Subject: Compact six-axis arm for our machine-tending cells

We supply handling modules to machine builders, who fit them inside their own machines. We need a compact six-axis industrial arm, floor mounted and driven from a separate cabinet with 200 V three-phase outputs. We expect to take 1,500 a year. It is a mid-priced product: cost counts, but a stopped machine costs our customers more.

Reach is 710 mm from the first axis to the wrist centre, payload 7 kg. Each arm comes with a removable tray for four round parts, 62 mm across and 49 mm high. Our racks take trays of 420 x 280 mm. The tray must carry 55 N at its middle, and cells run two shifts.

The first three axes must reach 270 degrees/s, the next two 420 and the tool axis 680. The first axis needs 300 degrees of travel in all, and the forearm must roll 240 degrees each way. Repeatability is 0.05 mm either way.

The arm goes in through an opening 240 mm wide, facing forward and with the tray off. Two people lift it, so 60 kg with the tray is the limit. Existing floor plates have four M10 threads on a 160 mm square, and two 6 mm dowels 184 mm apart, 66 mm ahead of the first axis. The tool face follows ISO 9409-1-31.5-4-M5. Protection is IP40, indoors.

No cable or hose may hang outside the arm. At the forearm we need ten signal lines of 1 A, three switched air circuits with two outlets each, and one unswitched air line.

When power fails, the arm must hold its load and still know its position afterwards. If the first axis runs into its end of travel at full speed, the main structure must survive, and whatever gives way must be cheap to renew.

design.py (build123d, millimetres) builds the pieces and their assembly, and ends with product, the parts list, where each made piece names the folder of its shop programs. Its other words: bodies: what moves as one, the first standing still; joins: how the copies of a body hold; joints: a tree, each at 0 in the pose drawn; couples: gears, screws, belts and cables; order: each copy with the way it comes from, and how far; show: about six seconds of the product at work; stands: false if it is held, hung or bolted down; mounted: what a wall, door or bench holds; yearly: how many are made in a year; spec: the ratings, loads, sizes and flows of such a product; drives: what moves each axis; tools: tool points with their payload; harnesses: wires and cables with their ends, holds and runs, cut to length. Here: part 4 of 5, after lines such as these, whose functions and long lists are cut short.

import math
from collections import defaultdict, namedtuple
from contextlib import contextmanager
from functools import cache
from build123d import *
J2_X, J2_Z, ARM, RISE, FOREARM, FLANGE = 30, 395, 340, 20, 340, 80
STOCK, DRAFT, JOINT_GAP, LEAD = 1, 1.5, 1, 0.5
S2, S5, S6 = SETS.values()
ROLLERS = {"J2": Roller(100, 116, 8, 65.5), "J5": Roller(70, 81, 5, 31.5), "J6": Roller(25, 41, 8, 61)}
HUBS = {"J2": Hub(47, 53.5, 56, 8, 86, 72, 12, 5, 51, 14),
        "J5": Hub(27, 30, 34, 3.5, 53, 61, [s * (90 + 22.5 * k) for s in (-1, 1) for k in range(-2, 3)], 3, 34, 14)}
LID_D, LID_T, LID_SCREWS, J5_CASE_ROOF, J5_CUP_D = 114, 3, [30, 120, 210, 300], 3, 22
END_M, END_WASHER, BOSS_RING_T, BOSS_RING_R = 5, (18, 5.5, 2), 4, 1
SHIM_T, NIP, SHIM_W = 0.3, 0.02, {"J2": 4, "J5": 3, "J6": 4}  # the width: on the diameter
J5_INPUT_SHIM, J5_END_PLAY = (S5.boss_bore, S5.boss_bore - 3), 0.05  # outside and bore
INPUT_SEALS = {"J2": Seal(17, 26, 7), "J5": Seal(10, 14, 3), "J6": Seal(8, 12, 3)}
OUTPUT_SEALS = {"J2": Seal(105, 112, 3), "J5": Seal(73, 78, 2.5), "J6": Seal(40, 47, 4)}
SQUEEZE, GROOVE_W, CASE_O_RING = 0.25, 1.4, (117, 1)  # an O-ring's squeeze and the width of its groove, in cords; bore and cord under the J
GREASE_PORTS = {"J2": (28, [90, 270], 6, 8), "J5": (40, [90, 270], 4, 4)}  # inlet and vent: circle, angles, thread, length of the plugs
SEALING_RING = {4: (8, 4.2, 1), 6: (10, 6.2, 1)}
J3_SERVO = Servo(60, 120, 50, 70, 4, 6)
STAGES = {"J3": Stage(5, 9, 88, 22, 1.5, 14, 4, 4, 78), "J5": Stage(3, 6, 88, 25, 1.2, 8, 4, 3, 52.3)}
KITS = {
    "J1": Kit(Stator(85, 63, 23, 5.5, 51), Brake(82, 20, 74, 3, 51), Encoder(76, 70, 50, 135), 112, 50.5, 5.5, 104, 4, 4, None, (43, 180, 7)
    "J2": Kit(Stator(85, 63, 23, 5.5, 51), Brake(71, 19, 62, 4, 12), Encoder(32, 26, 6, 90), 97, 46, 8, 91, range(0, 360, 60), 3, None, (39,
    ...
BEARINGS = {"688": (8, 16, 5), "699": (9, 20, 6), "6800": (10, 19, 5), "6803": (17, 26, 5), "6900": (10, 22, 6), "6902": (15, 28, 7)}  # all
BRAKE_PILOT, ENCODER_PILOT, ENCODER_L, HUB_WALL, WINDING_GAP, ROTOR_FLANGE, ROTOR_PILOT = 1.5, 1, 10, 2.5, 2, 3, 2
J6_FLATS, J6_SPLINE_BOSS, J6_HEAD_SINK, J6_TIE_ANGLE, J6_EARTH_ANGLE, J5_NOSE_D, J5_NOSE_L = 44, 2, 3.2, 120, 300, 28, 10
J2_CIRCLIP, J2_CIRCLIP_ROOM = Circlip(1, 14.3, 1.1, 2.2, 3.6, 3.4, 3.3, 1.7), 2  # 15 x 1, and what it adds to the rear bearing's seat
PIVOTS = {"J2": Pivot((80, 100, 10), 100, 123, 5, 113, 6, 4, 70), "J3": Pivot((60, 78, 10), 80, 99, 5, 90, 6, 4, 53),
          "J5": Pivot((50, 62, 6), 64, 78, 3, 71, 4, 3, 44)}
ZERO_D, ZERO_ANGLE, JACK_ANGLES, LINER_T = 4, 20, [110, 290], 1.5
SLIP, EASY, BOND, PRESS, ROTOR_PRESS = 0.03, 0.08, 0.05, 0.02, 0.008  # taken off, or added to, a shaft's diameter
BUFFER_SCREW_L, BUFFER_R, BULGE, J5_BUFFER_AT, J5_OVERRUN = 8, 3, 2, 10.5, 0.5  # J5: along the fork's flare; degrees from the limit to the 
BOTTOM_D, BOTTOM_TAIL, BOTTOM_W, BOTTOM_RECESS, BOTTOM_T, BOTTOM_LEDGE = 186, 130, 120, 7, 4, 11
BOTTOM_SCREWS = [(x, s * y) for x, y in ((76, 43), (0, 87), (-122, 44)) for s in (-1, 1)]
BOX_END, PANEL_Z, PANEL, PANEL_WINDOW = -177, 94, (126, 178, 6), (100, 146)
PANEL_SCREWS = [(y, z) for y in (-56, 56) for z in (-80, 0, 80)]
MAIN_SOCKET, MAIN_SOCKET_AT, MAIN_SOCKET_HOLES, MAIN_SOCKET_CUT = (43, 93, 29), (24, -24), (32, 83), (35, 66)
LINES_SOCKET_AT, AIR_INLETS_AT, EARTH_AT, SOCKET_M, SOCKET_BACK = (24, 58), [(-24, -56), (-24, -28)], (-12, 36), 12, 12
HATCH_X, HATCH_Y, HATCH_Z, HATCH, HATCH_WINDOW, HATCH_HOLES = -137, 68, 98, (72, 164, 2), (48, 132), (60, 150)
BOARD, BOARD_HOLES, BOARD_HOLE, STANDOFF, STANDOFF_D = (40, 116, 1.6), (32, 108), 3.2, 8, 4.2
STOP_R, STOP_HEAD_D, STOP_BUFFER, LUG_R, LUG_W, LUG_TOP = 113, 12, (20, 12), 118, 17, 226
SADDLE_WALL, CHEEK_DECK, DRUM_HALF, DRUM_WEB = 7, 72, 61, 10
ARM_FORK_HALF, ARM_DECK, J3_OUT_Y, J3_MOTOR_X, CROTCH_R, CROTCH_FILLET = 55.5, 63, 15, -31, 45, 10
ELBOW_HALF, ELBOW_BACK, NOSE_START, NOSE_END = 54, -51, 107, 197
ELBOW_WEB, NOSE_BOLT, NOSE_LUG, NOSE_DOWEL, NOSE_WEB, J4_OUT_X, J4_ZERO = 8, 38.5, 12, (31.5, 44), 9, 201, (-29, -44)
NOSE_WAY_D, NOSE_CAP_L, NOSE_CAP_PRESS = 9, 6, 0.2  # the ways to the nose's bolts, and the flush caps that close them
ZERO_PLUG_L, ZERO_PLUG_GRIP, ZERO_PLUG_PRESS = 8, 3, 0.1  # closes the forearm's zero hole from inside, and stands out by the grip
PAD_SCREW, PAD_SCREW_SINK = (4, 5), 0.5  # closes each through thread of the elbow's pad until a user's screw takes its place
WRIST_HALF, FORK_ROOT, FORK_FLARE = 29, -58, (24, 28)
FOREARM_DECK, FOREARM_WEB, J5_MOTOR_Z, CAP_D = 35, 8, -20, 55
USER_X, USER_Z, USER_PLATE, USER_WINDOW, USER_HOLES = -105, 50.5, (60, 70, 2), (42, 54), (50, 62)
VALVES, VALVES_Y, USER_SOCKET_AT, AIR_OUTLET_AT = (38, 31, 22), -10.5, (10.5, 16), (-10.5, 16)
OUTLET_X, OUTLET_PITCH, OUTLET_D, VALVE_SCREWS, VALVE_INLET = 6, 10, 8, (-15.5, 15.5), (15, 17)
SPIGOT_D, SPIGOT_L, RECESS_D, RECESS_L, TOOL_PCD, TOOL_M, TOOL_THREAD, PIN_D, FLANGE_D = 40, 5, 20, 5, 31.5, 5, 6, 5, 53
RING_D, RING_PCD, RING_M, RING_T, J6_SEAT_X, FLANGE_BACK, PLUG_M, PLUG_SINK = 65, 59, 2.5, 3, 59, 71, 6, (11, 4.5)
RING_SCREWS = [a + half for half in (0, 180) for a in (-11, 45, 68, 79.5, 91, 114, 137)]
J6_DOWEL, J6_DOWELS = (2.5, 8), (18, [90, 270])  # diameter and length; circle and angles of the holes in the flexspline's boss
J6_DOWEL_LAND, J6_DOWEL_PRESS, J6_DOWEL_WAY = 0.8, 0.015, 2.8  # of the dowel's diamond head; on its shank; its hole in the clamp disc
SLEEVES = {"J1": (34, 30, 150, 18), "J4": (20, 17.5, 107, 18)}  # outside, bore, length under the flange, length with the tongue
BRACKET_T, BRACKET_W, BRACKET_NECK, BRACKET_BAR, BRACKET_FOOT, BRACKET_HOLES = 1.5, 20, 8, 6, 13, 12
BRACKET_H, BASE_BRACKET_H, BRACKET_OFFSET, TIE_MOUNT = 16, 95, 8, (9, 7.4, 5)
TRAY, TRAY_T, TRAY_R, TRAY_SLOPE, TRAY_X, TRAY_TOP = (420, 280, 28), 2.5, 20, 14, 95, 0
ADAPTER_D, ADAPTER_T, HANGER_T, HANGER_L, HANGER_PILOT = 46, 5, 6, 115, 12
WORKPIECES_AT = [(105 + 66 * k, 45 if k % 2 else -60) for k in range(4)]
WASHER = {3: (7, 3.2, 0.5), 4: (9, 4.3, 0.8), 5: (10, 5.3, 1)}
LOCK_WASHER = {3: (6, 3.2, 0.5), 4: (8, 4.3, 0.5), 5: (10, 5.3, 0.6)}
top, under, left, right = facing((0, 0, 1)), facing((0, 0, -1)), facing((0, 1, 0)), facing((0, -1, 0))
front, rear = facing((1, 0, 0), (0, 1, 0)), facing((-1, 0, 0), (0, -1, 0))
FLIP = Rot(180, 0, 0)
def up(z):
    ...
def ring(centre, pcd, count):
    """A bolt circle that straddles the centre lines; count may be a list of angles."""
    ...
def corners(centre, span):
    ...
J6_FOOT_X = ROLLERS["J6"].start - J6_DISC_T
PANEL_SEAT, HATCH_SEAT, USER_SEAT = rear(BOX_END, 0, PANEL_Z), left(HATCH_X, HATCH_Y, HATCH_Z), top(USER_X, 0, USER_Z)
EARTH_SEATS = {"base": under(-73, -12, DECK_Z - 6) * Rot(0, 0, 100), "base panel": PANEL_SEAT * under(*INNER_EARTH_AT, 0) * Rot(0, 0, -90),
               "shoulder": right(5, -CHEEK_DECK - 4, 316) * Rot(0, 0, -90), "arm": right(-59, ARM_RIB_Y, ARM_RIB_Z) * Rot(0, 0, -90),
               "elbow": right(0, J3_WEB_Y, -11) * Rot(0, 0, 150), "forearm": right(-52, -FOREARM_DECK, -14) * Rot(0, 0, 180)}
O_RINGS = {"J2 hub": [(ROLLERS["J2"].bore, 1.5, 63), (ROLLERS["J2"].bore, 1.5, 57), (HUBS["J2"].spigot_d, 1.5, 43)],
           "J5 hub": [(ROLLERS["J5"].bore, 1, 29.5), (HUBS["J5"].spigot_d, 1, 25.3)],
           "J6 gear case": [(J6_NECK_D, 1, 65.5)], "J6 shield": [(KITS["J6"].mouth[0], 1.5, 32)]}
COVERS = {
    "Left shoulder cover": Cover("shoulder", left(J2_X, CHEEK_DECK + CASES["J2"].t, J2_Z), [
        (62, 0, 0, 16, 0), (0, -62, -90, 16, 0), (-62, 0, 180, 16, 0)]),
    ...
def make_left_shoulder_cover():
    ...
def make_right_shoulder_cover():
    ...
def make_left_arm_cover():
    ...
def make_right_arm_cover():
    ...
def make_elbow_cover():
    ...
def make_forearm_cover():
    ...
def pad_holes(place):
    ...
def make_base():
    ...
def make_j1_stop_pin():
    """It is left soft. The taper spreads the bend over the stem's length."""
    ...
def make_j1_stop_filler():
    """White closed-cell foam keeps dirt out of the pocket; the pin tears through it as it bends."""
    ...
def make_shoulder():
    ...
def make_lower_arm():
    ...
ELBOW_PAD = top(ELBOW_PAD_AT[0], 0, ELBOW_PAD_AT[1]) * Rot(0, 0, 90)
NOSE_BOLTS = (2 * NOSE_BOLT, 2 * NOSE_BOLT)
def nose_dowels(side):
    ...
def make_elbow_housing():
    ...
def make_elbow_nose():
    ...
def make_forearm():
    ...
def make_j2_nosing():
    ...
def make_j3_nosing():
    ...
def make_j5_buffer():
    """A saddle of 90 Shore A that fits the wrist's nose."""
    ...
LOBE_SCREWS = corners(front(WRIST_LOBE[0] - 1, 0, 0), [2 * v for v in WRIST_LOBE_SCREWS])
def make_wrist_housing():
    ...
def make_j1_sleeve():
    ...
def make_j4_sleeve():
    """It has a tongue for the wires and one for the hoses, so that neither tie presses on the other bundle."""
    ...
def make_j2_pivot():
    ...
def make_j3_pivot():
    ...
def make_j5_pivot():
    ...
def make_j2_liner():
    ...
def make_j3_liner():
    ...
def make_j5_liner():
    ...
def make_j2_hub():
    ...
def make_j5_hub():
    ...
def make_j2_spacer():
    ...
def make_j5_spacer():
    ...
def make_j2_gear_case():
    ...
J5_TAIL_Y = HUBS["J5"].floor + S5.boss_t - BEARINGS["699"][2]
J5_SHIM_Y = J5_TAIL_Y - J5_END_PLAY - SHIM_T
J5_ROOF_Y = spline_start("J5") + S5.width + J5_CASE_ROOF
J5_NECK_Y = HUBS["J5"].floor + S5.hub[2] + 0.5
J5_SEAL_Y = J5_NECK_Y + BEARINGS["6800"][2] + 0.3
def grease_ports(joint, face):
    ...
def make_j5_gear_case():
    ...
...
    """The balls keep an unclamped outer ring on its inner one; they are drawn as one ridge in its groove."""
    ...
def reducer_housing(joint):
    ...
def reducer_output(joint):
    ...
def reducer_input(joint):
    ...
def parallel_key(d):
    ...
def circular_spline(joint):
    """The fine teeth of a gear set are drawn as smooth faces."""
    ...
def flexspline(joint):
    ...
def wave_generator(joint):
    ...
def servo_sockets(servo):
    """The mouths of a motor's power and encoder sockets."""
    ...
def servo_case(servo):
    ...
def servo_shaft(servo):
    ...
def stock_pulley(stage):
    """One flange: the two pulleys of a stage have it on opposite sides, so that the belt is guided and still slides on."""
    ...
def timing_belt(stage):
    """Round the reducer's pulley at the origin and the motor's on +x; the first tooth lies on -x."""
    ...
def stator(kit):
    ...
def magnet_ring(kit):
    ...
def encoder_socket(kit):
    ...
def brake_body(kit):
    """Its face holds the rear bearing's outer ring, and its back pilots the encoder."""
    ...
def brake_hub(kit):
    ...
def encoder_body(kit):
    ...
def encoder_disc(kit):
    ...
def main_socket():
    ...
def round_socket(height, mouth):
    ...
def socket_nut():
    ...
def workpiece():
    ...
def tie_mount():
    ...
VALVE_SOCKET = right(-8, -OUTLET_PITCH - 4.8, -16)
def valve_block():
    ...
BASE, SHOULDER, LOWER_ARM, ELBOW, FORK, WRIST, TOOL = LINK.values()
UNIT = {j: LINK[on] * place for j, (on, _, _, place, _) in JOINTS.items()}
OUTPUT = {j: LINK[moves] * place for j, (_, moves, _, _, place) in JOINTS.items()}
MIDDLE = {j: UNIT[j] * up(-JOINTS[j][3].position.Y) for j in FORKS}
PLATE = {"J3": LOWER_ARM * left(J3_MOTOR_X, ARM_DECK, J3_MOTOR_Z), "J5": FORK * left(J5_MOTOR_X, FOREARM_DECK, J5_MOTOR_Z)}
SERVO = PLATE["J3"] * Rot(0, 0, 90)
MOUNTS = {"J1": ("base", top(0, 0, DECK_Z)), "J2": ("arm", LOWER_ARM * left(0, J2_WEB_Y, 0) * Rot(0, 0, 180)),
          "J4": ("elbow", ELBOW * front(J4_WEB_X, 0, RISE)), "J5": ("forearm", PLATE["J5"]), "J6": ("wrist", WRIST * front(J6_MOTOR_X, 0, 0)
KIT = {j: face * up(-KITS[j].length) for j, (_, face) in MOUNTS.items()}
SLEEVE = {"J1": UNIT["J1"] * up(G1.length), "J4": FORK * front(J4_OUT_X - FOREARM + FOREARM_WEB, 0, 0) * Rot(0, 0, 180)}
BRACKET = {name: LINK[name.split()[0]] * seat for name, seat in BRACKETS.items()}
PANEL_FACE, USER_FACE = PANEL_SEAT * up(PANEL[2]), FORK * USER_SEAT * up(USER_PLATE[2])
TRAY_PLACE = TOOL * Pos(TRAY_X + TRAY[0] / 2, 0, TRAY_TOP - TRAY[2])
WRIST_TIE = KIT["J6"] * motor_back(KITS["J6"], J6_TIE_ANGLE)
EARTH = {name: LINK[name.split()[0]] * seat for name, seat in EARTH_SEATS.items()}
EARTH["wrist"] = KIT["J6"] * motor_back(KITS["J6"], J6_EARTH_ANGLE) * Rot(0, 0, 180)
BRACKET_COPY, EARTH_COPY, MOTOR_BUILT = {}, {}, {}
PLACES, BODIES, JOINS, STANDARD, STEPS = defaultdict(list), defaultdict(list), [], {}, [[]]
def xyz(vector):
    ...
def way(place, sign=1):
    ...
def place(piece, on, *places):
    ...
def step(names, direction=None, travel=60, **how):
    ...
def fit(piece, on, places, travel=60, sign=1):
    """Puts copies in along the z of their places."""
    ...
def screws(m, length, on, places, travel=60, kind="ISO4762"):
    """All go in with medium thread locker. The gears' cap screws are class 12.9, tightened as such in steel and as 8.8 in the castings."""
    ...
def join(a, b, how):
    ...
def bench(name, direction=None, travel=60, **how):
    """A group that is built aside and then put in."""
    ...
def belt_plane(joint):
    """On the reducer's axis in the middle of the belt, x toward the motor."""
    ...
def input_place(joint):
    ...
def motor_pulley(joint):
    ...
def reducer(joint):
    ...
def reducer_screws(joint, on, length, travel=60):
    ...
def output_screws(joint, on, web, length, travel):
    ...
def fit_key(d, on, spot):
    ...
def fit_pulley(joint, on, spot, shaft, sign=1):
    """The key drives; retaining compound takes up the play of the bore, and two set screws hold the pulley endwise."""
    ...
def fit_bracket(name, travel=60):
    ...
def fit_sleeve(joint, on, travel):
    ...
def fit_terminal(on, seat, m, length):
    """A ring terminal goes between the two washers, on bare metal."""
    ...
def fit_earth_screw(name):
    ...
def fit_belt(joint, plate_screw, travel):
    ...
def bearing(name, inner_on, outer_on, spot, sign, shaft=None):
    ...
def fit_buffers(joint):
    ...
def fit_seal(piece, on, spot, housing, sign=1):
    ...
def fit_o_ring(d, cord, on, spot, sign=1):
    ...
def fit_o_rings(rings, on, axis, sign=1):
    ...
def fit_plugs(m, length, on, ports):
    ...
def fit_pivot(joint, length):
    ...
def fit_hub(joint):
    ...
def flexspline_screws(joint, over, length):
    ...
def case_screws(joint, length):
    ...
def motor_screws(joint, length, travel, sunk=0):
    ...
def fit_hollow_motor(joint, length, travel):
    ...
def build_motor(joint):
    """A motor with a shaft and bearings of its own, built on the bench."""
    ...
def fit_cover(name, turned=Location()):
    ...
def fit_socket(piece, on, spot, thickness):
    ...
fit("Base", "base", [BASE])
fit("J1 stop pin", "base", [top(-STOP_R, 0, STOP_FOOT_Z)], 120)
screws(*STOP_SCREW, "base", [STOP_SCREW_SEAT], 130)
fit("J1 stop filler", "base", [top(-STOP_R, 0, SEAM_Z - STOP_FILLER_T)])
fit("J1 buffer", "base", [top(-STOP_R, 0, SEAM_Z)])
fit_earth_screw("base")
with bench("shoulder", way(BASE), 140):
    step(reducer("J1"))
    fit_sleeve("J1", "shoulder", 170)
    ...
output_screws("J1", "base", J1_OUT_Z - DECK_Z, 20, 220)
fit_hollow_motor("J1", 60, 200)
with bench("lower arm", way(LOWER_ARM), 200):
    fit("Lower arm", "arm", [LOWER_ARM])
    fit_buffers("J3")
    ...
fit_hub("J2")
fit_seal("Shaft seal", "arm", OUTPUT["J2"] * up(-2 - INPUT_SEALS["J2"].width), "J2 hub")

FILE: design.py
fit_o_ring(*CASE_O_RING, "shoulder", MIDDLE["J2"] * up(CHEEK_DECK - (1 - SQUEEZE) * CASE_O_RING[1] / 2))
fit("J2 gear case", "shoulder", [MIDDLE["J2"]])
case_screws("J2", 20)
fit("J2 flexspline", "arm", [OUTPUT["J2"]])
fit("J2 boss ring", "arm", [OUTPUT["J2"]])
flexspline_screws("J2", BOSS_RING_T, 20)
fit("J2 circular spline", "shoulder", [UNIT["J2"]])
screws(S2.m, 20, "shoulder", ring(UNIT["J2"] * up(S2.length), S2.pcd, S2.n))
with bench("J2 motor", way(KIT["J2"], -1), 220):
    build_motor("J2")
motor_screws("J2", 55, 170)
fit_key(S2.hub[3], "J2 input", KIT["J2"] * up(J2_KEY_Z))
# The key drives, retaining compound takes up the play of the bore, and the end screw draws the hub against the shaft's shoulder.
join(*fit("J2 wave generator", "J2 input", [input_place("J2")]), "J2 shaft", "glue")
fit("End washer", "J2 input", [UNIT["J2"] * up(S2.hub[2])])
screws(END_M, 10, "J2 input", [UNIT["J2"] * up(S2.hub[2] + END_WASHER[2])], kind="ISO7380")
fit("J2 lid", "shoulder", [UNIT["J2"] * up(S2.length)])
screws(4, 8, "shoulder", ring(UNIT["J2"] * up(S2.length + LID_T), S2.pcd, LID_SCREWS), kind="ISO7380")
fit_plugs(*GREASE_PORTS["J2"][2:], "shoulder", grease_ports("J2", UNIT["J2"] * up(S2.length + LID_T)))
fit_pivot("J2", 14)
# J3
with bench("elbow", way(LOWER_ARM), 160):
    fit("Elbow housing", "elbow", [ELBOW])
    fit("Dowel 4x10", "elbow", [ELBOW * p * up(-5) for p in nose_dowels(front)])
    fit_bracket("elbow", 90)
    fit_earth_screw("elbow")
    fit("Blanking screw", "elbow", pad_holes(ELBOW * ELBOW_PAD * up(-PAD_SCREW_SINK)), 20)
with bench("J3 reducer", way(UNIT["J3"]), 100):
    step(reducer("J3"))
    fit_pulley("J3", "J3 input", belt_plane("J3") * Rot(0, 0, 180) * FLIP, "J3 wave generator", -1)
reducer_screws("J3", "arm", 12)
output_screws("J3", "elbow", ELBOW_WEB, 16, 150)
fit_pivot("J3", 12)
with bench("J3 motor", way(SERVO), 170):
    fit("J3 motor plate", "arm", [PLATE["J3"]])
    step(place("Servo 400 W", "arm", SERVO) + place("Servo 400 W shaft", "J3 motor", motor_pulley("J3") * up(ARM_DECK - STAGES["J3"].y)), way(SERVO, -1))
    screws(J3_SERVO.m, 10, "arm", ring(SERVO * under(0, 0, -J3_SERVO.flange_t), J3_SERVO.pcd, 4), J3_SERVO.length + 20)
    fit_pulley("J3", "J3 motor", motor_pulley("J3"), "Servo 400 W shaft")
fit_belt("J3", 12, 60)
# J4
with bench("nose", way(UNIT["J4"], -1), 100):
    fit("Elbow nose", "elbow", [ELBOW])
    step(reducer("J4"), way(UNIT["J4"], -1))
    reducer_screws("J4", "elbow", 14)
    fit_hollow_motor("J4", 55, 90)
screws(5, 20, "elbow", corners(ELBOW * front(NOSE_START + NOSE_LUG, 0, RISE), NOSE_BOLTS), 120)
# The forearm uncovers the ways to these bolts as it turns, so caps close them
for cap in fit("Nose cap", "elbow", corners(ELBOW * front(NOSE_END, 0, RISE), NOSE_BOLTS), 30):
    join(cap, "Elbow nose", "press")
with bench("forearm", way(UNIT["J4"], -1), 120):
    fit("Forearm", "forearm", [FORK])
    fit_sleeve("J4", "forearm", 300)
    fit_bracket("forearm")
    fit_earth_screw("forearm")
output_screws("J4", "forearm", FOREARM_WEB, 16, 220)
fit("Fork cap", "forearm", [FORK * front(FORK_ROOT, 0, 0)], 130)
fit_buffers("J5")
# J5
# The wrist slides in along the right cheek, and then over the boss of the left one.
step(place("Wrist housing", "wrist", WRIST), path=[way(UNIT["J5"], -0.75), way(KIT["J6"], 120)])
fit_hub("J5")
fit("J5 input shim", "wrist", [MIDDLE["J5"] * up(J5_SHIM_Y)])
bearing("Bearing 699", "J5 input", "wrist", MIDDLE["J5"] * up(J5_TAIL_Y), 1)
fit("J5 flexspline", "wrist", [OUTPUT["J5"]])
flexspline_screws("J5", 0, 6)
with bench("J5 gear case", way(UNIT["J5"]), 60):
    fit("J5 input shaft", "J5 input", [input_place("J5") * up(-HUBS["J5"].floor)])
    fit("J5 wave generator", "J5 input", [input_place("J5")])
    bearing("Bearing 6800", "J5 input", "forearm", MIDDLE["J5"] * up(J5_NECK_Y), 1, "J5 input shaft")
    with bench("J5 bearing cup", way(UNIT["J5"])):
        fit("J5 gear case", "forearm", [MIDDLE["J5"]])
        join(*fit("J5 bearing cup", "forearm", [MIDDLE["J5"]], 60, -1), "J5 gear case", "glue")
        fit_seal("J5 input seal", "forearm", MIDDLE["J5"] * up(J5_SEAL_Y), "J5 bearing cup")
        fit_plugs(*GREASE_PORTS["J5"][2:], "forearm", grease_ports("J5", MIDDLE["J5"] * up(J5_ROOF_Y)))
    fit("J5 circular spline", "forearm", [UNIT["J5"]], 60, -1)
    screws(S5.m, 8, "forearm", ring(MIDDLE["J5"] * up(J5_ROOF_Y), S5.pcd, S5.n), kind="ISO7380")
    fit_pulley("J5", "J5 input", belt_plane("J5") * Rot(0, 0, 180) * FLIP, "J5 input shaft", -1)
case_screws("J5", 12)
with bench("J5 motor", way(PLATE["J5"]), 120):
    build_motor("J5")
    fit("J5 motor plate", "forearm", [PLATE["J5"]])
    screws(KITS["J5"].m, 10, "forearm", ring(PLATE["J5"] * up(STAGES["J5"].plate_t), KITS["J5"].pcd, KITS["J5"].angles))
    fit_pulley("J5", "J5 motor", motor_pulley("J5"), "J5 shaft")
fit_belt("J5", 10, 60)
# J6 is built and wired on the bench; its plugs are led through the wrist ahead of it, and then through the J5 pivot.
NOSE, TOOL_AXIS = WRIST * front(0, 0, 0), TOOL * front(0, 0, 0)
with bench("J6 drive", way(NOSE), 120):
    fit("Tool flange", "flange", [TOOL_AXIS])
    # Both dowels are pressed while the bare flange lies on the anvil.
    fit("Dowel 2_5x8", "flange", ring(TOOL_AXIS * up(ROLLERS["J6"].start - J6_DOWEL[1] / 2 + 0.2), *J6_DOWELS)[:1], 60, -1)
    fit("Dowel 5x14", "flange", ring(TOOL * front(FLANGE - 4.5, 0, 0), TOOL_PCD, [0]))
    with bench("J6 ring", way(NOSE, -1)):
        fit("J6 ring", "wrist", [NOSE])
        fit_seal("J6 output seal", "wrist", NOSE * up(FLANGE_BACK), "J6 ring")
    fit("J6 inner shim", "flange", [TOOL_AXIS * up(J6_ROLLER_END)], 60, -1)
    bearing("J6 roller bearing", "flange", "wrist", NOSE * up(ROLLERS["J6"].start), -1)
    fit("J6 clamp disc", "flange", [TOOL_AXIS * up(J6_FOOT_X)], 60, -1)
    fit("J6 flexspline", "flange", [OUTPUT["J6"]])
    flexspline_screws("J6", 0, 12)
    with bench("J6 gear case", way(NOSE, -1)):
        fit("J6 gear case", "wrist", [NOSE])
        fit("J6 outer shim", "wrist", [NOSE * up(ROLLERS["J6"].start - SHIM_T)])
        fit_o_rings(O_RINGS["J6 gear case"], "wrist", NOSE)
    fit("J6 circular spline", "wrist", [UNIT["J6"]])
    with bench("J6 motor", way(NOSE, -1), 60):
        build_motor("J6")
    motor_screws("J6", 50, 100, J6_HEAD_SINK)
    fit_plugs(PLUG_M, 8, "flange", [TOOL_AXIS * up(FLANGE - RECESS_L - PLUG_SINK[1])])
    fit("Tie mount", "wrist", [WRIST_TIE])
    screws(3, 8, "wrist", [WRIST_TIE * up(1)], kind="ISO7380")
    fit_earth_screw("wrist")
screws(RING_M, 10, "wrist", ring(NOSE * up(J6_SEAT_X + 2 * RING_T), RING_PCD, RING_SCREWS))
screws(3, 6, "wrist", [WRIST * p for p in LOBE_SCREWS])
fit_pivot("J5", 8)
# Panels, then the harness, then the covers
with bench("user plate", way(USER_FACE), 60):
    fit("User plate", "forearm", [FORK * USER_SEAT])
    fit("Valve block", "forearm", [FORK * USER_SEAT * Pos(0, VALVES_Y)], 30, -1)
    screws(3, 8, "forearm", [USER_FACE * Pos(x, VALVES_Y) for x in VALVE_SCREWS], kind="ISO7380")
    fit_socket("User socket", "forearm", USER_FACE * Pos(*USER_SOCKET_AT), USER_PLATE[2])
    fit_socket("Air outlet", "forearm", USER_FACE * Pos(*AIR_OUTLET_AT), USER_PLATE[2])
screws(3, 8, "forearm", corners(USER_FACE, USER_HOLES), kind="ISO7380")
with bench("panel", way(PANEL_SEAT), 120):
    fit("Connector panel", "base", [PANEL_SEAT])
    fit("Main socket", "base", [PANEL_FACE * Pos(*MAIN_SOCKET_AT)])
    socket_seats = corners(PANEL_FACE * Pos(*MAIN_SOCKET_AT, 4), MAIN_SOCKET_HOLES)
    fit("Washer M4", "base", socket_seats)
    screws(4, 10, "base", [p * up(WASHER[4][2]) for p in socket_seats])
    fit_socket("User socket", "base", PANEL_FACE * Pos(*LINES_SOCKET_AT), PANEL[2])
    for inlet in AIR_INLETS_AT:
        fit_socket("Air inlet", "base", PANEL_FACE * Pos(*inlet), PANEL[2])
    fit_terminal("base", PANEL_FACE * Pos(*EARTH_AT), 5, 10)
    fit_earth_screw("base panel")
    fit_bracket("base")
LAST_BEFORE_WIRING = screws(4, 12, "base", [PANEL_FACE * Pos(*p) for p in PANEL_SCREWS])[-1]
with bench("hatch", way(HATCH_SEAT), 60):
    fit("Battery hatch", "base", [HATCH_SEAT])
    for standoff in fit("Standoff", "base", corners(HATCH_SEAT * under(0, 0, HATCH[2]), BOARD_HOLES), 20, -1):
        join(standoff, "Battery hatch", "press")
    BOARD_PLACE = HATCH_SEAT * under(0, 0, HATCH[2] - STANDOFF)
    fit("Junction board", "base", [BOARD_PLACE])
    screws(3, 6, "base", corners(BOARD_PLACE * up(BOARD[2]), BOARD_HOLES))
screws(3, 8, "base", corners(HATCH_SEAT * up(HATCH[2]), HATCH_HOLES))
fit("Bottom plate", "base", [under(0, 0, BOTTOM_RECESS)])
screws(4, 10, "base", [under(x, y, BOTTOM_RECESS - BOTTOM_T) for x, y in BOTTOM_SCREWS], kind="ISO7380")
# J4 is set to zero while the forearm is open; then a plug closes the hole. It comes in at the right side, and back into the web.
join(*step(place("J4 zero plug", "forearm", FORK * front(J4_OUT_X - FOREARM + FOREARM_WEB + STOCK + ZERO_PLUG_GRIP, *J4_ZERO)),
           path=[way(FORK * front(0, 0, 0), 12), way(FORK * right(0, 0, 0), 80)]), "Forearm", "press")
for cover_name in COVERS:
    fit_cover(cover_name)
fit_cover("Forearm cover", FLIP)
# The tray
fit("Tray adapter", "flange", [TOOL * front(FLANGE, 0, 0)])
step(place("Tray hanger", "flange", TOOL * Pos(FLANGE + ADAPTER_T, 0, -HANGER_DROP) * Rot(0, 0, 90)), way(KIT["J6"]))
screws(TOOL_M, 16, "flange", ring(TOOL * front(FLANGE + ADAPTER_T + HANGER_T, 0, 0), TOOL_PCD, 4), 180, "ISO7380")
fit("Tray", "flange", [TRAY_PLACE])
screws(4, 8, "flange", [TRAY_PLACE * p * up(TRAY_T) for p in TRAY_HOLES], kind="ISO7380")
fit("Tray buffer", "flange", [TRAY_PLACE * Pos(-TRAY[0] / 2, 0, TRAY[2]) * Rot(0, -TRAY_SLOPE, 0) * rear(TRAY_T, 0, -11)], 30, -1)
for carried in fit("Workpiece", "flange", [TRAY_PLACE * Pos(x - TRAY[0] / 2, y, TRAY_T) for x, y in WORKPIECES_AT]):
    join(carried, "Tray", "rests")
for joined in (("J5 wave generator", "J5 input shaft", "press"), ("J1 stop filler", "Base", "glue"),
               ("J1 buffer", "J1 stop pin", "glue"), ("Tray buffer", "Tray", "glue"),
               # Seals and m6 dowels come oversize, and are drawn at their nominal size
               ("Fork cap", "Forearm", "press"), ("Dowel 4x10-1", "Elbow housing", "press"),
               ("Dowel 4x10-2", "Elbow housing", "press"), ("Dowel 2_5x8", "Tool flange", "press"), ("Dowel 5x14", "Tool flange", "press")):
    join(*joined)


# ================================================================ wiring
# The controller stands in a cabinet of its own; all that it gives comes in through the main socket.
#   200 V three-phase, one servo amplifier an axis: J1 and J2 4.4 A (AWG20), J3 2.8 A (AWG22), J4 2 A and J5 1.7 A (AWG24), J6 0.9 A (AWG26);
#   three times that at peak.
#   24 V, 3 A: one output for each of the six brakes (0.3 A), and six for the hand valves (15 mA).
#   5 V, 1 A: to the junction board, and from there by a twisted triple to each encoder (85 mA); the board's cell adds 3.6 V for the turn counters.
#   Each encoder has a screened RS-485 pair of its own to its amplifier, terminated in both; the screen has a pin at each end.
#   The pairs' fine cores are folded double in the main socket's contacts.
#   The stop button on the pendant opens the controller's contactors, which takes away 200 V and the brakes' 24 V: every brake closes.
#   Ten user lines of 1 A and two air hoses (valve supply, and the unswitched line) run from the base's panel to the forearm. There is no fan.
#   Earth comes through the socket's leading contact, and from there a wire of its own (AWG20, under 0.07 ohm) goes to a screw in each link;
#   the base's casting and its panel have one each (AWG16), and the panel has a second earth terminal outside.
#   The wires are fine-stranded for torsion, and lie loose and greased in a braid, so each twists by itself: they bear 2500 degrees a metre,
#   the pairs and triples 1250, the hoses 500. Ahead of J4, the wires' coil lies inside the hoses'; both open and close as the forearm
#   turns, and stay inside the elbow's walls when open. They pass the sleeve without pull, and each is tied to a tongue of its own.
#   The valves vent into the forearm.
PHASES = {"J1": (20, 4.4), "J2": (20, 4.4), "J3": (22, 2.8), "J4": (24, 2), "J5": (24, 1.7), "J6": (26, 0.9)}
BUNDLE = {"J1": 11, "J2": 11, "J3": 8.8, "J4": 7.6, "J5": 4.6, "air": 8.6}  # across, where it is tied
COIL_TURNS, COILS = 3, {"J4": (51, 16, 20, 560), "air": (43, 16, 27, 670)}  # in the elbow: start, pitch, radius, length from tie to tie
# The leads of the built-in motors end in plug pairs, each behind a cover: the link, and the place.
INLINE = {"J1 power": ("base", rear(-105, -27, 95)), "J2 power": ("arm", LOWER_ARM * top(-46, -38, 92)),
          "J4 power": ("elbow", ELBOW * top(38, -12, -8)), "J4 encoder": ("elbow", ELBOW * top(36, -26, -8)),
          "J5 power": ("forearm", FORK * rear(-96, -43, 34)),
          "J6 power": ("forearm", FORK * Pos(-92, -27, 10) * Rot(0, 0, -42) * rear(0, 0, 0)),
          "J6 encoder": ("forearm", FORK * Pos(-92, -33, 21) * Rot(0, 0, -42) * rear(0, 0, 0))}
ends, wires, cables = {}, [], []


def spot(link, x, y, z):
    return xyz((link * Pos(x, y, z)).position)


def end(copy, by, mouth, row="x_axis", **more):
    return {**({"on": copy} if copy else {}), "by": by, "at": xyz(mouth.position), "out": way(mouth), "row": xyz(getattr(mouth, row).direction), **more}


def tie(copy, centre, along, **more):
    return {"tie": copy, "at": xyz(centre.position), "along": xyz(getattr(centre, along).direction), **more}


def beside(bundle, foot_side):
    """The y of a bundle that lies against one face of a bracket."""
    return -BRACKET_T - BUNDLE[bundle] / 2 - 0.2 if foot_side else BUNDLE[bundle] / 2 + 0.2


def bar_tie(name, bundle, side, **more):
    centre = Pos(side * (BRACKET_W + BRACKET_NECK) / 4, beside(bundle, bundle == "air"), BRACKET_H - BRACKET_BAR / 2)
    return tie(BRACKET_COPY[name], BRACKET[name] * centre, "x_axis", **more)


def base_tie(bundle):
    return tie(BRACKET_COPY["base"], BRACKET["base"] * Pos(0, beside(bundle, bundle != "air"), BASE_BRACKET_H - BRACKET_BAR - 2), "z_axis")


def sleeve_tie(joint, bundle, angle):
    _, inside, _, length = SLEEVES[joint]
    return tie(f"{joint} sleeve-1", SLEEVE[joint] * Rot(0, 0, angle) * Pos(0, (inside - BUNDLE[bundle]) / 2 - 0.2, length - 8), "z_axis")


def covered(*via, cover="braid"):
    return {"via": list(via), "cover": cover}


def earth_wire(source, target, gauge=20):
    return ["PE", source, target, f"AWG{gauge} PTFE flex green-yellow"]


def earth_ring(on):
    return end(EARTH_COPY[on], "ring M3" if on == "wrist" else "ring M4", EARTH[on] * front(0, 0, 0), "y_axis")


def pins(name, count):
    return [f"{name}.{k + 1}" for k in range(count)]


def motor_lines(joint, sources, targets):
    gauge, amps = PHASES[joint]
    lines = [(f"{joint} {phase}", f"AWG{gauge} PTFE flex {colour}", amps) for phase, colour in zip("UVW", ("red", "white", "black"))]
    lines += [("PE", f"AWG{gauge} PTFE flex green-yellow"), *[(f"{joint} brake{pole}", "AWG26 PTFE flex yellow", 0.3) for pole in "+-"]]
    return [[net, a, b, *wire] for (net, *wire), a, b in zip(lines, sources, targets)]


def encoder_supply(source, target):
    cores = enumerate((("+5V", "red"), ("GND", "black"), ("VB", "orange")), 1)
    return {"kind": "3x0.08 twisted PTFE robot cable", "d": 1.5, "from": source, "to": target,
            "cores": [[net, str(pin), str(pin), colour, 0.1] for pin, (net, colour) in cores]}


def encoder_pair(joint, source, target, source_pins=(4, 5, 6)):
    cores = zip((("SD+", "blue"), ("SD-", "white"), ("screen", "bare")), source_pins, (4, 5, 6))
    return {"kind": "2x0.08 screened twisted pair robot cable with drain wire", "d": 1.6, "from": source, "to": target,
            "cores": [[f"{joint} {net}", str(a), str(b), colour, 0.03] for (net, colour), a, b in cores]}


def plug_pair(name, by, harness):
    """Gives the arm's harness its half of an inline pair, and returns the other; the leads of stator and brake get their housing after threading."""
    on, mouth = INLINE[name]
    ends[name] = end(None, by, mouth, body=on, mates=f"{harness}.{name}", keyed="coded by colour and length")
    return {name: end(None, by, mouth * FLIP, body=on, mates=f"Arm.{name}", after=LAST_BEFORE_WIRING, fitted_in_place="power" in name)}


def encoder_end(joint):
    return end(f"{joint} encoder-1", "JST GH 6", KIT[joint] * encoder_socket(KITS[joint]))


def motor_leads(joint, brake_angle, holds, runs):
    """Stator and brake come with their wires. Where the encoder ends up out of reach, it is plugged on the bench."""
    kit, name, plug = KITS[joint], f"{joint} leads", f"{joint} power"
    radius, angle, hole = kit.leads
    outlets = {"stator": Rot(0, 0, angle) * under(radius, 0, kit.floor + WINDING_GAP) * Rot(0, 0, 90),
               "brake": Rot(0, 0, brake_angle) * front(kit.brake.d / 2, 0, 3 - kit.brake.length)}
    harness = {"name": name, "after": MOTOR_BUILT[joint], "holds": holds, "runs": runs, "cables": [],
               "ends": plug_pair(plug, "Micro-Fit 2x4" if joint == "J6" else "Micro-Fit 2x3", name)
               | {unit: end(f"{joint} {unit}-1", "lead", KIT[joint] * outlet, pitch=hole / 5) for unit, outlet in outlets.items()},
               "wires": motor_lines(joint, pins(plug, 6), pins("stator", 4) + pins("brake", 2))}
    if (signals := f"{joint} encoder") in INLINE:
        harness["ends"] |= plug_pair(signals, "PicoBlade 6", name) | {"encoder": encoder_end(joint)}
        harness["cables"] += [encoder_supply(signals, "encoder"), encoder_pair(joint, signals, "encoder")]
    else:
        ends[signals] = encoder_end(joint)
    if joint == "J6":
        harness["after"], harness["ends"]["earth"] = EARTH_COPY["wrist"], earth_ring("wrist")
        harness["wires"] += [earth_wire(f"{plug}.7", "earth.1")]
    return harness


def fork(place):
    """A loose breakout."""
    return {"at": xyz(place.position), "along": way(place)}


def forked(joint, place, plug, stator, brake, *more):
    runs = [[f"{joint} power", plug, "fork"], covered("fork", stator, "stator", cover="sleeve"), ["fork", brake, "brake"], *more]
    return {"fork": fork(place) | {"body": MOUNTS[joint][0]}}, runs


MOTOR_LEADS = [
    motor_leads("J1", 200, *forked("J1", rear(-72, -21, 97), 26, 55, 40)),
    motor_leads("J2", 70, *forked("J2", LOWER_ARM * top(-30, -30, 50) * Rot(0, -60, 0), 42, 54, 32)),
    motor_leads("J4", 255, *forked("J4", ELBOW * rear(75, -16, -28), 50, 70, 55, ["J4 encoder", 55, "fork"], ["fork", 50, "encoder"])),
    motor_leads("J5", 325, *forked("J5", FORK * top(-71, -30, 13), 38, 48, 28)),
    motor_leads("J6", 55, {"wrist": tie("Tie mount-1", WRIST_TIE * up(TIE_MOUNT[2] + BUNDLE["J5"] / 2 + 0.2), "x_axis"),
                           "forearm": bar_tie("forearm", "J5", 1, after=LAST_BEFORE_WIRING)},
                [["J6 power", 32, "forearm"], ["J6 encoder", 36, "forearm"],
                 covered("forearm", 190, spot(FORK, -10, -49, 30), spot(FORK, 24, -49, 8), spot(FORK, 6, -46, -12), spot(FORK, -8, -30, 5), "wrist"),
                 covered("wrist", 31, "stator", cover="sleeve"), ["wrist", 32, "brake"], ["wrist", 54, spot(WRIST, -19, 10, 31), "encoder"],
                 ["wrist", 62, spot(WRIST, -9, 19, 8), "earth"]])]

inward = under(0, 0, -SOCKET_BACK)
main_pins = (k + 1 for k in range(75))
valves = FORK * USER_SEAT * Pos(0, VALVES_Y)
power, signals = (SERVO * p for p in servo_sockets(J3_SERVO))
ends |= {"main": end("Connector panel-1", "heavy-duty 75", PANEL_FACE * Pos(*MAIN_SOCKET_AT) * inward, "y_axis", drawn="Main socket-1", amps=10),
         "lines in": end("Connector panel-1", "M12 12", PANEL_FACE * Pos(*LINES_SOCKET_AT) * inward, drawn="User socket-2"),
         "lines out": end("User plate-1", "M12 12", USER_FACE * Pos(*USER_SOCKET_AT) * inward, drawn="User socket-1", fitted_in_place=True),
         "air in": end("Air inlet-1", "fitting", PANEL_FACE * Pos(*AIR_INLETS_AT[0]) * inward),
         "direct air in": end("Air inlet-2", "fitting", PANEL_FACE * Pos(*AIR_INLETS_AT[1]) * inward),
         "direct air out": end("Air outlet-1", "fitting", USER_FACE * Pos(*AIR_OUTLET_AT) * inward),
         "air out": end("Valve block-1", "fitting", valves * rear(VALVE_INLET[0], OUTLET_PITCH, -VALVES[2] - VALVE_INLET[1])),
         "valves": end("Valve block-1", "JST GH 7", valves * VALVE_SOCKET),
         "J3 power": end("Servo 400 W-1", "Micro-Fit 2x3", power), "J3 encoder": end("Servo 400 W-1", "JST PH 6", signals),
         "earth": {"by": "splice", **fork(top(-150, -5, 115))},
         "supply": {"board": "Junction board-1", "ref": "J7"}, **{f"{on} earth": earth_ring(on) for on in EARTH_SEATS}}
wires += [earth_wire("main.PE", "earth.1", 16), earth_wire("earth.1", "J6 power.7")]
wires += [earth_wire("earth.1", f"{on} earth.1", 16 if "base" in on else 20) for on in EARTH_SEATS]
wires += [[net, f"main.{next(main_pins)}", f"supply.{k}", f"AWG24 PTFE flex {colour}", 0.5] for net, k, colour in (("+5V", 1, "red"), ("GND", 2, "black"))]
for j in PHASES:
    ends[f"{j} supply"] = {"board": "Junction board-1", "ref": j, "keyed": "all six carry the same three rails"}
    wires += motor_lines(j, [f"main.{next(main_pins)}" for _ in range(6)], pins(f"{j} power", 6))
    cables += [encoder_supply(f"{j} supply", f"{j} encoder"), encoder_pair(j, "main", f"{j} encoder", [next(main_pins) for _ in range(3)])]
wires += [[f"Valve {k}" if k < 7 else "Valve common", f"main.{next(main_pins)}", f"valves.{k}", "AWG26 PTFE flex brown", 0.05] for k in range(1, 8)]
wires += [[f"User {k}", f"lines in.{k}", f"lines out.{k}", "AWG28 PTFE flex violet", 1] for k in range(1, 11)]
# The unswitched line has 6 mm ports, but a 4 mm hose between them
hoses = [{"kind": "high-flex PU hose 4x2.5", "d": 4, "from": f"{line} in", "to": f"{line} out"} for line in ("air", "direct air")]
fittings = {name: ends.pop(name) for hose in hoses for name in (hose["from"], hose["to"])}


def coil(bundle, side):
    """The run from the elbow's bracket round the coil and into one side of the J4 sleeve."""
    start, pitch, radius, length = COILS[bundle]
    turns = [spot(ELBOW * up(RISE) * Rot(-60 * k, 0, 0), start + pitch * k / 6, 0, -radius) for k in range(6 * COIL_TURNS)]
    return ["elbow", length, *turns, spot(ELBOW, 110, 4 * side, RISE), "J4 sleeve"]

HARNESSES = [
    {"name": "Arm", "after": LAST_BEFORE_WIRING, "ends": ends, "wires": wires, "cables": cables,
     "holds": {"panel": fork(Plane((-130, -11, 50), z_dir=(1, 1, -1.4)).location), "board": fork(left(-141, 14, 98)), "base": base_tie("J1"),
               "J1 sleeve": sleeve_tie("J1", "J1", -28), "shoulder": bar_tie("shoulder", "J2", -1), "arm low": bar_tie("arm low", "J2", -1),
               "arm high": bar_tie("arm high", "J3", 1), "elbow": bar_tie("elbow", "J3", -1), "J4 sleeve": sleeve_tie("J4", "J4", -90)},
     "runs": [
         # in the base
         covered("main", 52, "panel"), covered("panel", 51, "base"), ["main", 80, "J1 power"], ["panel", 75, "earth"], ["earth", 55, "base panel earth"],
         ["earth", 150, [-135, -40, 145], [-95, -50, 148], "base earth"], ["lines in", 130, [-148, -24, 110], "panel"],
         ["panel", 65, "board"], ["board", 135, [-113, 32, 94], "J1 encoder"], *[["board", 95, f"{j} supply"] for j in PHASES], ["board", 95, "supply"],
         # twisted along J1, then up the right cheek and through the J2 pivot
         covered("base", 290, [-22, 0, 45], [0, 0, 110], "J1 sleeve"),
         covered("J1 sleeve", 150, [5, -15, 268], [25, -65, 270], "shoulder"), ["shoulder", 55, [15, -82, 292], "shoulder earth"],
         covered("shoulder", 235, [J2_X, -88, 370], spot(LOWER_ARM, 0, -66, 0), spot(LOWER_ARM, -14, -42, 35), "arm low"),
         ["arm low", 65, "J2 power"], ["arm low", 145, "J2 encoder"], ["arm low", 80, "arm earth"],
         ["arm low", 32, "J3 power"], ["arm low", 42, "J3 encoder"],
         # up the arm and through the J3 pivot
         covered("arm low", 150, spot(LOWER_ARM, 2, -58, 175), "arm high"),
         covered("arm high", 185, spot(LOWER_ARM, -8, -80, ARM - 35), spot(ELBOW, -14, -55, 0), spot(ELBOW, -24, -22, 14), "elbow"),
         ["elbow", 52, "J4 power"], ["elbow", 60, "J4 encoder"], ["elbow", 85, spot(ELBOW, 12, -18, 8), spot(ELBOW, -14, -4, 2), "elbow earth"],
         # coiled round J4, and through its sleeve
         covered(*coil("J4", -1)),
         ["J4 sleeve", 72, spot(FORK, -120, -24, 16), "J5 power"], ["J4 sleeve", 80, spot(FORK, -106, -32, 6), "J5 encoder"],
         ["J4 sleeve", 40, "J6 power"], ["J4 sleeve", 60, "J6 encoder"], ["J4 sleeve", 100, spot(FORK, -75, -16, 8), "forearm earth"],
         ["J4 sleeve", 75, spot(FORK, -114, -32, 20), "valves"], ["J4 sleeve", 65, spot(FORK, -102, 12, 15), "lines out"]]},
    {"name": "Air", "after": LAST_BEFORE_WIRING, "ends": fittings, "cables": hoses,
     "holds": {"base": base_tie("air"), "J1 sleeve": sleeve_tie("J1", "air", 36), "shoulder": bar_tie("shoulder", "air", -1),
               "arm low": bar_tie("arm low", "air", -1), "elbow": bar_tie("elbow", "air", 1), "J4 sleeve": sleeve_tie("J4", "air", 90)},
     "runs": [["air in", 92, "base"], ["direct air in", 108, "base"],
              covered("base", 340, [-10, 12, 20], [14, 8, 50], [6, 6, 110], "J1 sleeve"),
              ["J1 sleeve", 150, [12, -15, 270], [40, -65, 270], "shoulder"],
              covered("shoulder", 250, [J2_X + 14, -88, 370], spot(LOWER_ARM, 0, -66, 12), spot(LOWER_ARM, -26, -42, 35), "arm low"),
              covered("arm low", 335, spot(LOWER_ARM, -26, -66, 175), spot(LOWER_ARM, -24, -80, ARM - 35), spot(ELBOW, 0, -55, -6),
                      spot(ELBOW, -12, -22, 4), "elbow"),
              coil("air", 1),
              ["J4 sleeve", 36, "air out"], ["J4 sleeve", 61, spot(FORK, -109, 17, 9), "direct air out"]]},
    *MOTOR_LEADS,
]


def copies(name, shape):
    return [spot * shape for spot in PLACES[name]]


if __name__ == "__main__":
    assembly = Compound(children=[
        *copies("Base", make_base()),  # Base
        *copies("J1 stop pin", make_j1_stop_pin()),  # J1 stop pin
        *copies("J1 stop filler", make_j1_stop_filler()),  # J1 stop filler
        *copies("J1 buffer", tube(STOP_BUFFER[0], STOP_HEAD_D + EASY, 0, STOP_BUFFER[1])),  # J1 buffer
        *copies("J1 reducer", reducer_housing("J1")),  # J1 reducer
        *copies("J1 reducer output", reducer_output("J1")),  # J1 reducer output
        *copies("J1 wave generator", reducer_input("J1")),  # J1 wave generator
        *copies("J1 sleeve", make_j1_sleeve()),  # J1 sleeve
        *copies("Screw M3x8", screw(3, 8)),  # Screw M3x8
        *copies("Shoulder", make_shoulder()),  # Shoulder
        *copies("Screw M5x20", screw(5, 20)),  # Screw M5x20
        *copies("Cable bracket", make_cable_bracket()),  # Cable bracket
        *copies("Screw M3x6", screw(3, 6)),  # Screw M3x6
        *copies("Lock washer M4", washer(4, LOCK_WASHER)),  # Lock washer M4
        *copies("Washer M4", washer(4)),  # Washer M4
        *copies("Earth screw M4x8", screw(4, 8)),  # Earth screw M4x8
        *copies("J1 bolt ring", make_j1_bolt_ring()),  # J1 bolt ring
        *copies("J1 rotor", make_j1_rotor()),  # J1 rotor
        *copies("J1 magnet ring", magnet_ring(KITS["J1"])),  # J1 magnet ring
        *copies("J1 motor housing", make_j1_motor_housing()),  # J1 motor housing
        *copies("J1 stator", stator(KITS["J1"])),  # J1 stator
        *copies("Screw M4x60", screw(4, 60)),  # Screw M4x60
        *copies("J1 brake", brake_body(KITS["J1"])),  # J1 brake
        *copies("J1 brake hub", brake_hub(KITS["J1"])),  # J1 brake hub
        *copies("Screw M3x20", screw(3, 20)),  # Screw M3x20
        *copies("J1 encoder", encoder_body(KITS["J1"])),  # J1 encoder
        *copies("J1 encoder disc", encoder_disc(KITS["J1"])),  # J1 encoder disc
        *copies("Screw M2x14", screw(2, 14)),  # Screw M2x14
        *copies("Lower arm", make_lower_arm()),  # Lower arm
        *copies("J2 buffer", stop_buffer("J2")),  # J2 buffer
        *copies("J2 nosing", make_j2_nosing()),  # J2 nosing
        *copies("Buffer screw M4x8", screw(4, BUFFER_SCREW_L, "ISO7380")),  # Buffer screw M4x8
        *copies("J2 spacer", make_j2_spacer()),  # J2 spacer
        *copies("J2 roller bearing inner ring", bearing_ring(ROLLERS["J2"], False)),  # J2 roller bearing inner ring
        *copies("J2 roller bearing outer ring", bearing_ring(ROLLERS["J2"], True)),  # J2 roller bearing outer ring
        *copies("J2 inner shim", shim("J2", "inner")),  # J2 inner shim
        *copies("J2 outer shim", shim("J2", "outer")),  # J2 outer shim
        *copies("J2 output seal", lip_seal(OUTPUT_SEALS["J2"])),  # J2 output seal
        *copies("J2 hub", make_j2_hub()),  # J2 hub
        *copies("O-ring 97x1_5", o_ring(97, 1.5)),  # O-ring 97x1_5
        *copies("O-ring 53x1_5", o_ring(53, 1.5)),  # O-ring 53x1_5
        *copies("O-ring 117x1", o_ring(*CASE_O_RING)),  # O-ring 117x1
        *copies("Screw M5x14", screw(5, 14)),  # Screw M5x14
        *copies("Shaft seal", lip_seal(INPUT_SEALS["J2"])),  # Shaft seal
        *copies("J2 gear case", make_j2_gear_case()),  # J2 gear case
        *copies("J2 flexspline", flexspline("J2")),  # J2 flexspline
        *copies("J2 boss ring", make_j2_boss_ring()),  # J2 boss ring
        *copies("Screw M8x20", screw(8, 20)),  # Screw M8x20
        *copies("J2 circular spline", circular_spline("J2")),  # J2 circular spline
        *copies("J2 motor housing", make_j2_motor_housing()),  # J2 motor housing
        *copies("J2 stator", stator(KITS["J2"])),  # J2 stator
        *copies("J2 shaft", make_j2_shaft()),  # J2 shaft
        *copies("J2 magnet ring", magnet_ring(KITS["J2"])),  # J2 magnet ring
        *copies("Bearing 6803 inner ring", bearing_ring(BEARINGS["6803"], False)),  # Bearing 6803 inner ring
        *copies("Bearing 6803 outer ring", bearing_ring(BEARINGS["6803"], True)),  # Bearing 6803 outer ring
        *copies("Bearing 6902 inner ring", bearing_ring(BEARINGS["6902"], False)),  # Bearing 6902 inner ring
        *copies("Bearing 6902 outer ring", bearing_ring(BEARINGS["6902"], True)),  # Bearing 6902 outer ring
        *copies("J2 circlip", circlip(J2_CIRCLIP)),  # J2 circlip
        *copies("J2 brake", brake_body(KITS["J2"])),  # J2 brake
        *copies("J2 brake hub", brake_hub(KITS["J2"])),  # J2 brake hub
        *copies("Screw M4x20", screw(4, 20)),  # Screw M4x20
        *copies("J2 encoder", encoder_body(KITS["J2"])),  # J2 encoder
        *copies("J2 encoder disc", encoder_disc(KITS["J2"])),  # J2 encoder disc
        *copies("Screw M3x55", screw(3, 55)),  # Screw M3x55
        *copies("Key 5x5x12", parallel_key(14)),  # Key 5x5x12
        *copies("J2 wave generator", wave_generator("J2")),  # J2 wave generator
        *copies("End washer", tube(*END_WASHER[:2], 0, END_WASHER[2])),  # End washer
        *copies("Button screw M5x10", screw(5, 10, "ISO7380")),  # Button screw M5x10
        *copies("J2 lid", make_j2_lid()),  # J2 lid
        *copies("Sealing ring M6", washer(6, SEALING_RING)),  # Sealing ring M6
        *copies("Button screw M4x8", screw(4, 8, "ISO7380")),  # Button screw M4x8
        *copies("J2 pivot", make_j2_pivot()),  # J2 pivot
        *copies("J2 bearing inner ring", floating_ring(PIVOTS["J2"].bearing, False)),  # J2 bearing inner ring
        *copies("J2 bearing outer ring", floating_ring(PIVOTS["J2"].bearing, True)),  # J2 bearing outer ring
        *copies("J2 liner", make_j2_liner()),  # J2 liner
        *copies("Screw M4x14", screw(4, 14)),  # Screw M4x14
        *copies("Elbow housing", make_elbow_housing()),  # Elbow housing
        *copies("Dowel 4x10", dowel(4, 10)),  # Dowel 4x10
        *copies("Blanking screw", screw(*PAD_SCREW, "ISO4026")),  # Blanking screw
        *copies("J3 buffer", stop_buffer("J3")),  # J3 buffer
        *copies("J3 nosing", make_j3_nosing()),  # J3 nosing
        *copies("J3 reducer", reducer_housing("J3")),  # J3 reducer
        *copies("J3 reducer output", reducer_output("J3")),  # J3 reducer output
        *copies("J3 wave generator", reducer_input("J3")),  # J3 wave generator
        *copies("J3 pulley", stock_pulley(STAGES["J3"])),  # J3 pulley
        *copies("Set screw M4x5", screw(4, 5, "ISO4026")),  # Set screw M4x5
        *copies("Screw M4x12", screw(4, 12)),  # Screw M4x12
        *copies("J3 bolt ring", make_j3_bolt_ring()),  # J3 bolt ring
        *copies("Screw M4x16", screw(4, 16)),  # Screw M4x16
        *copies("J3 pivot", make_j3_pivot()),  # J3 pivot
        *copies("J3 bearing inner ring", floating_ring(PIVOTS["J3"].bearing, False)),  # J3 bearing inner ring
        *copies("J3 bearing outer ring", floating_ring(PIVOTS["J3"].bearing, True)),  # J3 bearing outer ring
        *copies("J3 liner", make_j3_liner()),  # J3 liner
        *copies("J3 motor plate", make_j3_motor_plate()),  # J3 motor plate
        *copies("Servo 400 W", servo_case(J3_SERVO)),  # Servo 400 W
        *copies("Servo 400 W shaft", servo_shaft(J3_SERVO)),  # Servo 400 W shaft
        *copies("Screw M4x10", screw(4, 10)),  # Screw M4x10
        *copies("J3 belt", timing_belt(STAGES["J3"])),  # J3 belt
        *copies("Elbow nose", make_elbow_nose()),  # Elbow nose
        *copies("J4 reducer", reducer_housing("J4")),  # J4 reducer
        *copies("J4 reducer output", reducer_output("J4")),  # J4 reducer output
        *copies("J4 wave generator", reducer_input("J4")),  # J4 wave generator
        *copies("Screw M3x14", screw(3, 14)),  # Screw M3x14
        *copies("J4 rotor", make_j4_rotor()),  # J4 rotor
        *copies("J4 magnet ring", magnet_ring(KITS["J4"])),  # J4 magnet ring
        *copies("J4 motor housing", make_j4_motor_housing()),  # J4 motor housing
        *copies("J4 stator", stator(KITS["J4"])),  # J4 stator
        *copies("J4 brake", brake_body(KITS["J4"])),  # J4 brake
        *copies("J4 brake hub", brake_hub(KITS["J4"])),  # J4 brake hub
        *copies("Screw M2_5x16", screw(2.5, 16)),  # Screw M2_5x16
        *copies("J4 encoder", encoder_body(KITS["J4"])),  # J4 encoder
        *copies("J4 encoder disc", encoder_disc(KITS["J4"])),  # J4 encoder disc
        *copies("Nose cap", hole_cap(NOSE_WAY_D + NOSE_CAP_PRESS, NOSE_CAP_L)),  # Nose cap
        *copies("Forearm", make_forearm()),  # Forearm
        *copies("J4 sleeve", make_j4_sleeve()),  # J4 sleeve
        *copies("J4 bolt ring", make_j4_bolt_ring()),  # J4 bolt ring
        *copies("Fork cap", tube(CAP_D, 0, -6, 0)),  # Fork cap
        *copies("Wrist housing", make_wrist_housing()),  # Wrist housing
        *copies("J5 buffer", make_j5_buffer()),  # J5 buffer
        *copies("Buffer screw M3x8", screw(3, BUFFER_SCREW_L, "ISO7380")),  # Buffer screw M3x8
        *copies("J5 spacer", make_j5_spacer()),  # J5 spacer
        *copies("J5 roller bearing inner ring", bearing_ring(ROLLERS["J5"], False)),  # J5 roller bearing inner ring
        *copies("J5 roller bearing outer ring", bearing_ring(ROLLERS["J5"], True)),  # J5 roller bearing outer ring
        *copies("J5 inner shim", shim("J5", "inner")),  # J5 inner shim
        *copies("J5 outer shim", shim("J5", "outer")),  # J5 outer shim
        *copies("J5 output seal", lip_seal(OUTPUT_SEALS["J5"])),  # J5 output seal
        *copies("J5 hub", make_j5_hub()),  # J5 hub
        *copies("O-ring 68x1", o_ring(68, 1)),  # O-ring 68x1
        *copies("O-ring 32x1", o_ring(32, 1)),  # O-ring 32x1
        *copies("J5 input shim", tube(*J5_INPUT_SHIM, 0, SHIM_T)),  # J5 input shim
        *copies("Bearing 699 inner ring", floating_ring(BEARINGS["699"], False)),  # Bearing 699 inner ring
        *copies("Bearing 699 outer ring", floating_ring(BEARINGS["699"], True)),  # Bearing 699 outer ring
        *copies("J5 flexspline", flexspline("J5")),  # J5 flexspline
        *copies("J5 input shaft", make_j5_input_shaft()),  # J5 input shaft
        *copies("J5 wave generator", wave_generator("J5")),  # J5 wave generator
        *copies("Bearing 6800 inner ring", bearing_ring(BEARINGS["6800"], False)),  # Bearing 6800 inner ring
        *copies("Bearing 6800 outer ring", bearing_ring(BEARINGS["6800"], True)),  # Bearing 6800 outer ring
        *copies("J5 gear case", make_j5_gear_case()),  # J5 gear case
        *copies("J5 bearing cup", make_j5_bearing_cup()),  # J5 bearing cup
        *copies("J5 input seal", lip_seal(INPUT_SEALS["J5"])),  # J5 input seal
        *copies("Sealing ring M4", washer(4, SEALING_RING)),  # Sealing ring M4
        *copies("Button screw M4x4", screw(4, 4, "ISO7380")),  # Button screw M4x4
        *copies("J5 circular spline", circular_spline("J5")),  # J5 circular spline
        *copies("Button screw M3x8", screw(3, 8, "ISO7380")),  # Button screw M3x8
        *copies("Key 2x2x6", parallel_key(8)),  # Key 2x2x6
        *copies("J5 pulley", stock_pulley(STAGES["J5"])),  # J5 pulley
        *copies("Set screw M3x4", screw(3, 4, "ISO4026")),  # Set screw M3x4
        *copies("Screw M3x12", screw(3, 12)),  # Screw M3x12
        *copies("J5 motor housing", make_j5_motor_housing()),  # J5 motor housing
        *copies("J5 stator", stator(KITS["J5"])),  # J5 stator
        *copies("J5 shaft", make_j5_shaft()),  # J5 shaft
        *copies("J5 magnet ring", magnet_ring(KITS["J5"])),  # J5 magnet ring
        *copies("Bearing 6900 inner ring", bearing_ring(BEARINGS["6900"], False)),  # Bearing 6900 inner ring
        *copies("Bearing 6900 outer ring", bearing_ring(BEARINGS["6900"], True)),  # Bearing 6900 outer ring
        *copies("Bearing 688 inner ring", bearing_ring(BEARINGS["688"], False)),  # Bearing 688 inner ring
        *copies("Bearing 688 outer ring", bearing_ring(BEARINGS["688"], True)),  # Bearing 688 outer ring
        *copies("J5 shield", make_j5_shield()),  # J5 shield
        *copies("J5 brake", brake_body(KITS["J5"])),  # J5 brake
        *copies("J5 brake hub", brake_hub(KITS["J5"])),  # J5 brake hub
        *copies("Screw M2_5x20", screw(2.5, 20)),  # Screw M2_5x20
        *copies("J5 encoder", encoder_body(KITS["J5"])),  # J5 encoder
        *copies("J5 encoder disc", encoder_disc(KITS["J5"])),  # J5 encoder disc
        *copies("J5 motor plate", make_j5_motor_plate()),  # J5 motor plate
        *copies("Screw M3x10", screw(3, 10)),  # Screw M3x10
        *copies("Washer M3", washer(3)),  # Washer M3
        *copies("J5 belt", timing_belt(STAGES["J5"])),  # J5 belt
        *copies("Tool flange", make_tool_flange()),  # Tool flange
        *copies("J6 ring", make_j6_ring()),  # J6 ring
        *copies("J6 roller bearing inner ring", bearing_ring(ROLLERS["J6"], False)),  # J6 roller bearing inner ring
        *copies("J6 roller bearing outer ring", bearing_ring(ROLLERS["J6"], True)),  # J6 roller bearing outer ring
        *copies("J6 inner shim", shim("J6", "inner")),  # J6 inner shim
        *copies("J6 outer shim", shim("J6", "outer")),  # J6 outer shim
        *copies("J6 output seal", lip_seal(OUTPUT_SEALS["J6"])),  # J6 output seal
        *copies("J6 clamp disc", make_j6_clamp_disc()),  # J6 clamp disc
        *copies("Dowel 2_5x8", diamond_dowel(*J6_DOWEL, J6_DOWEL_LAND, J6_DOWEL_PRESS)),  # Dowel 2_5x8
        *copies("J6 flexspline", flexspline("J6")),  # J6 flexspline
        *copies("J6 gear case", make_j6_gear_case()),  # J6 gear case
        *copies("O-ring 45x1", o_ring(45, 1)),  # O-ring 45x1
        *copies("J6 circular spline", circular_spline("J6")),  # J6 circular spline
        *copies("J6 motor housing", make_j6_motor_housing()),  # J6 motor housing
        *copies("J6 stator", stator(KITS["J6"])),  # J6 stator
        *copies("J6 shaft", make_j6_shaft()),  # J6 shaft
        *copies("J6 magnet ring", magnet_ring(KITS["J6"])),  # J6 magnet ring
        *copies("J6 shield", make_j6_shield()),  # J6 shield
        *copies("O-ring 36x1_5", o_ring(36, 1.5)),  # O-ring 36x1_5
        *copies("J6 input seal", lip_seal(INPUT_SEALS["J6"])),  # J6 input seal
        *copies("J6 wave generator", wave_generator("J6")),  # J6 wave generator
        *copies("J6 brake", brake_body(KITS["J6"])),  # J6 brake
        *copies("J6 brake hub", brake_hub(KITS["J6"])),  # J6 brake hub
        *copies("J6 encoder", encoder_body(KITS["J6"])),  # J6 encoder
        *copies("J6 encoder disc", encoder_disc(KITS["J6"])),  # J6 encoder disc
        *copies("Screw M3x50", screw(3, 50)),  # Screw M3x50
        *copies("Button screw M6x8", screw(6, 8, "ISO7380")),  # Button screw M6x8
        *copies("Tie mount", tie_mount()),  # Tie mount
        *copies("Lock washer M3", washer(3, LOCK_WASHER)),  # Lock washer M3
        *copies("Earth screw M3x8", screw(3, 8)),  # Earth screw M3x8
        *copies("Screw M2_5x10", screw(2.5, 10)),  # Screw M2_5x10
        *copies("J5 pivot", make_j5_pivot()),  # J5 pivot
        *copies("J5 bearing inner ring", floating_ring(PIVOTS["J5"].bearing, False)),  # J5 bearing inner ring
        *copies("J5 bearing outer ring", floating_ring(PIVOTS["J5"].bearing, True)),  # J5 bearing outer ring
        *copies("J5 liner", make_j5_liner()),  # J5 liner
        *copies("User plate", make_user_plate()),  # User plate
        *copies("Valve block", valve_block()),  # Valve block
        *copies("User socket", round_socket(12, 0)),  # User socket
        *copies("Socket nut", socket_nut()),  # Socket nut
        *copies("Air outlet", round_socket(6, 6)),  # Air outlet
        *copies("Connector panel", make_connector_panel()),  # Connector panel
        *copies("Main socket", main_socket()),  # Main socket
        *copies("Air inlet", round_socket(20, 6)),  # Air inlet
        *copies("Lock washer M5", washer(5, LOCK_WASHER)),  # Lock washer M5
        *copies("Washer M5", washer(5)),  # Washer M5
        *copies("Earth screw M5x10", screw(5, 10)),  # Earth screw M5x10
        *copies("Long cable bracket", make_long_cable_bracket()),  # Long cable bracket
        *copies("Battery hatch", make_battery_hatch()),  # Battery hatch
        *copies("Standoff", tube(STANDOFF_D, 3, 0, STANDOFF)),  # Standoff
        *copies("Junction board", make_junction_board()),  # Junction board
        *copies("Bottom plate", make_bottom_plate()),  # Bottom plate
        *copies("Button screw M4x10", screw(4, 10, "ISO7380")),  # Button screw M4x10
        *copies("J4 zero plug", hole_cap(ZERO_D + ZERO_PLUG_PRESS, ZERO_PLUG_L)),  # J4 zero plug
        *copies("Left shoulder cover", make_left_shoulder_cover()),  # Left shoulder cover
        *copies("Screw M3x16", screw(3, 16)),  # Screw M3x16
        *copies("Right shoulder cover", make_right_shoulder_cover()),  # Right shoulder cover

        *copies("Left arm cover", make_left_arm_cover()),  # Left arm cover
        *copies("Right arm cover", make_right_arm_cover()),  # Right arm cover
        *copies("Elbow cover", make_elbow_cover()),  # Elbow cover
        *copies("Forearm cover", make_forearm_cover()),  # Forearm cover
        *copies("Dowel 5x14", dowel(5, 14)),  # Dowel 5x14
        *copies("Tray adapter", make_tray_adapter()),  # Tray adapter
        *copies("Tray hanger", make_tray_hanger()),  # Tray hanger
        *copies("Button screw M5x16", screw(5, 16, "ISO7380")),  # Button screw M5x16
        *copies("Tray", make_tray()),  # Tray
        *copies("Tray buffer", tube(20, 0, -6, 0)),  # Tray buffer
        *copies("Workpiece", workpiece()),  # Workpiece
    ])
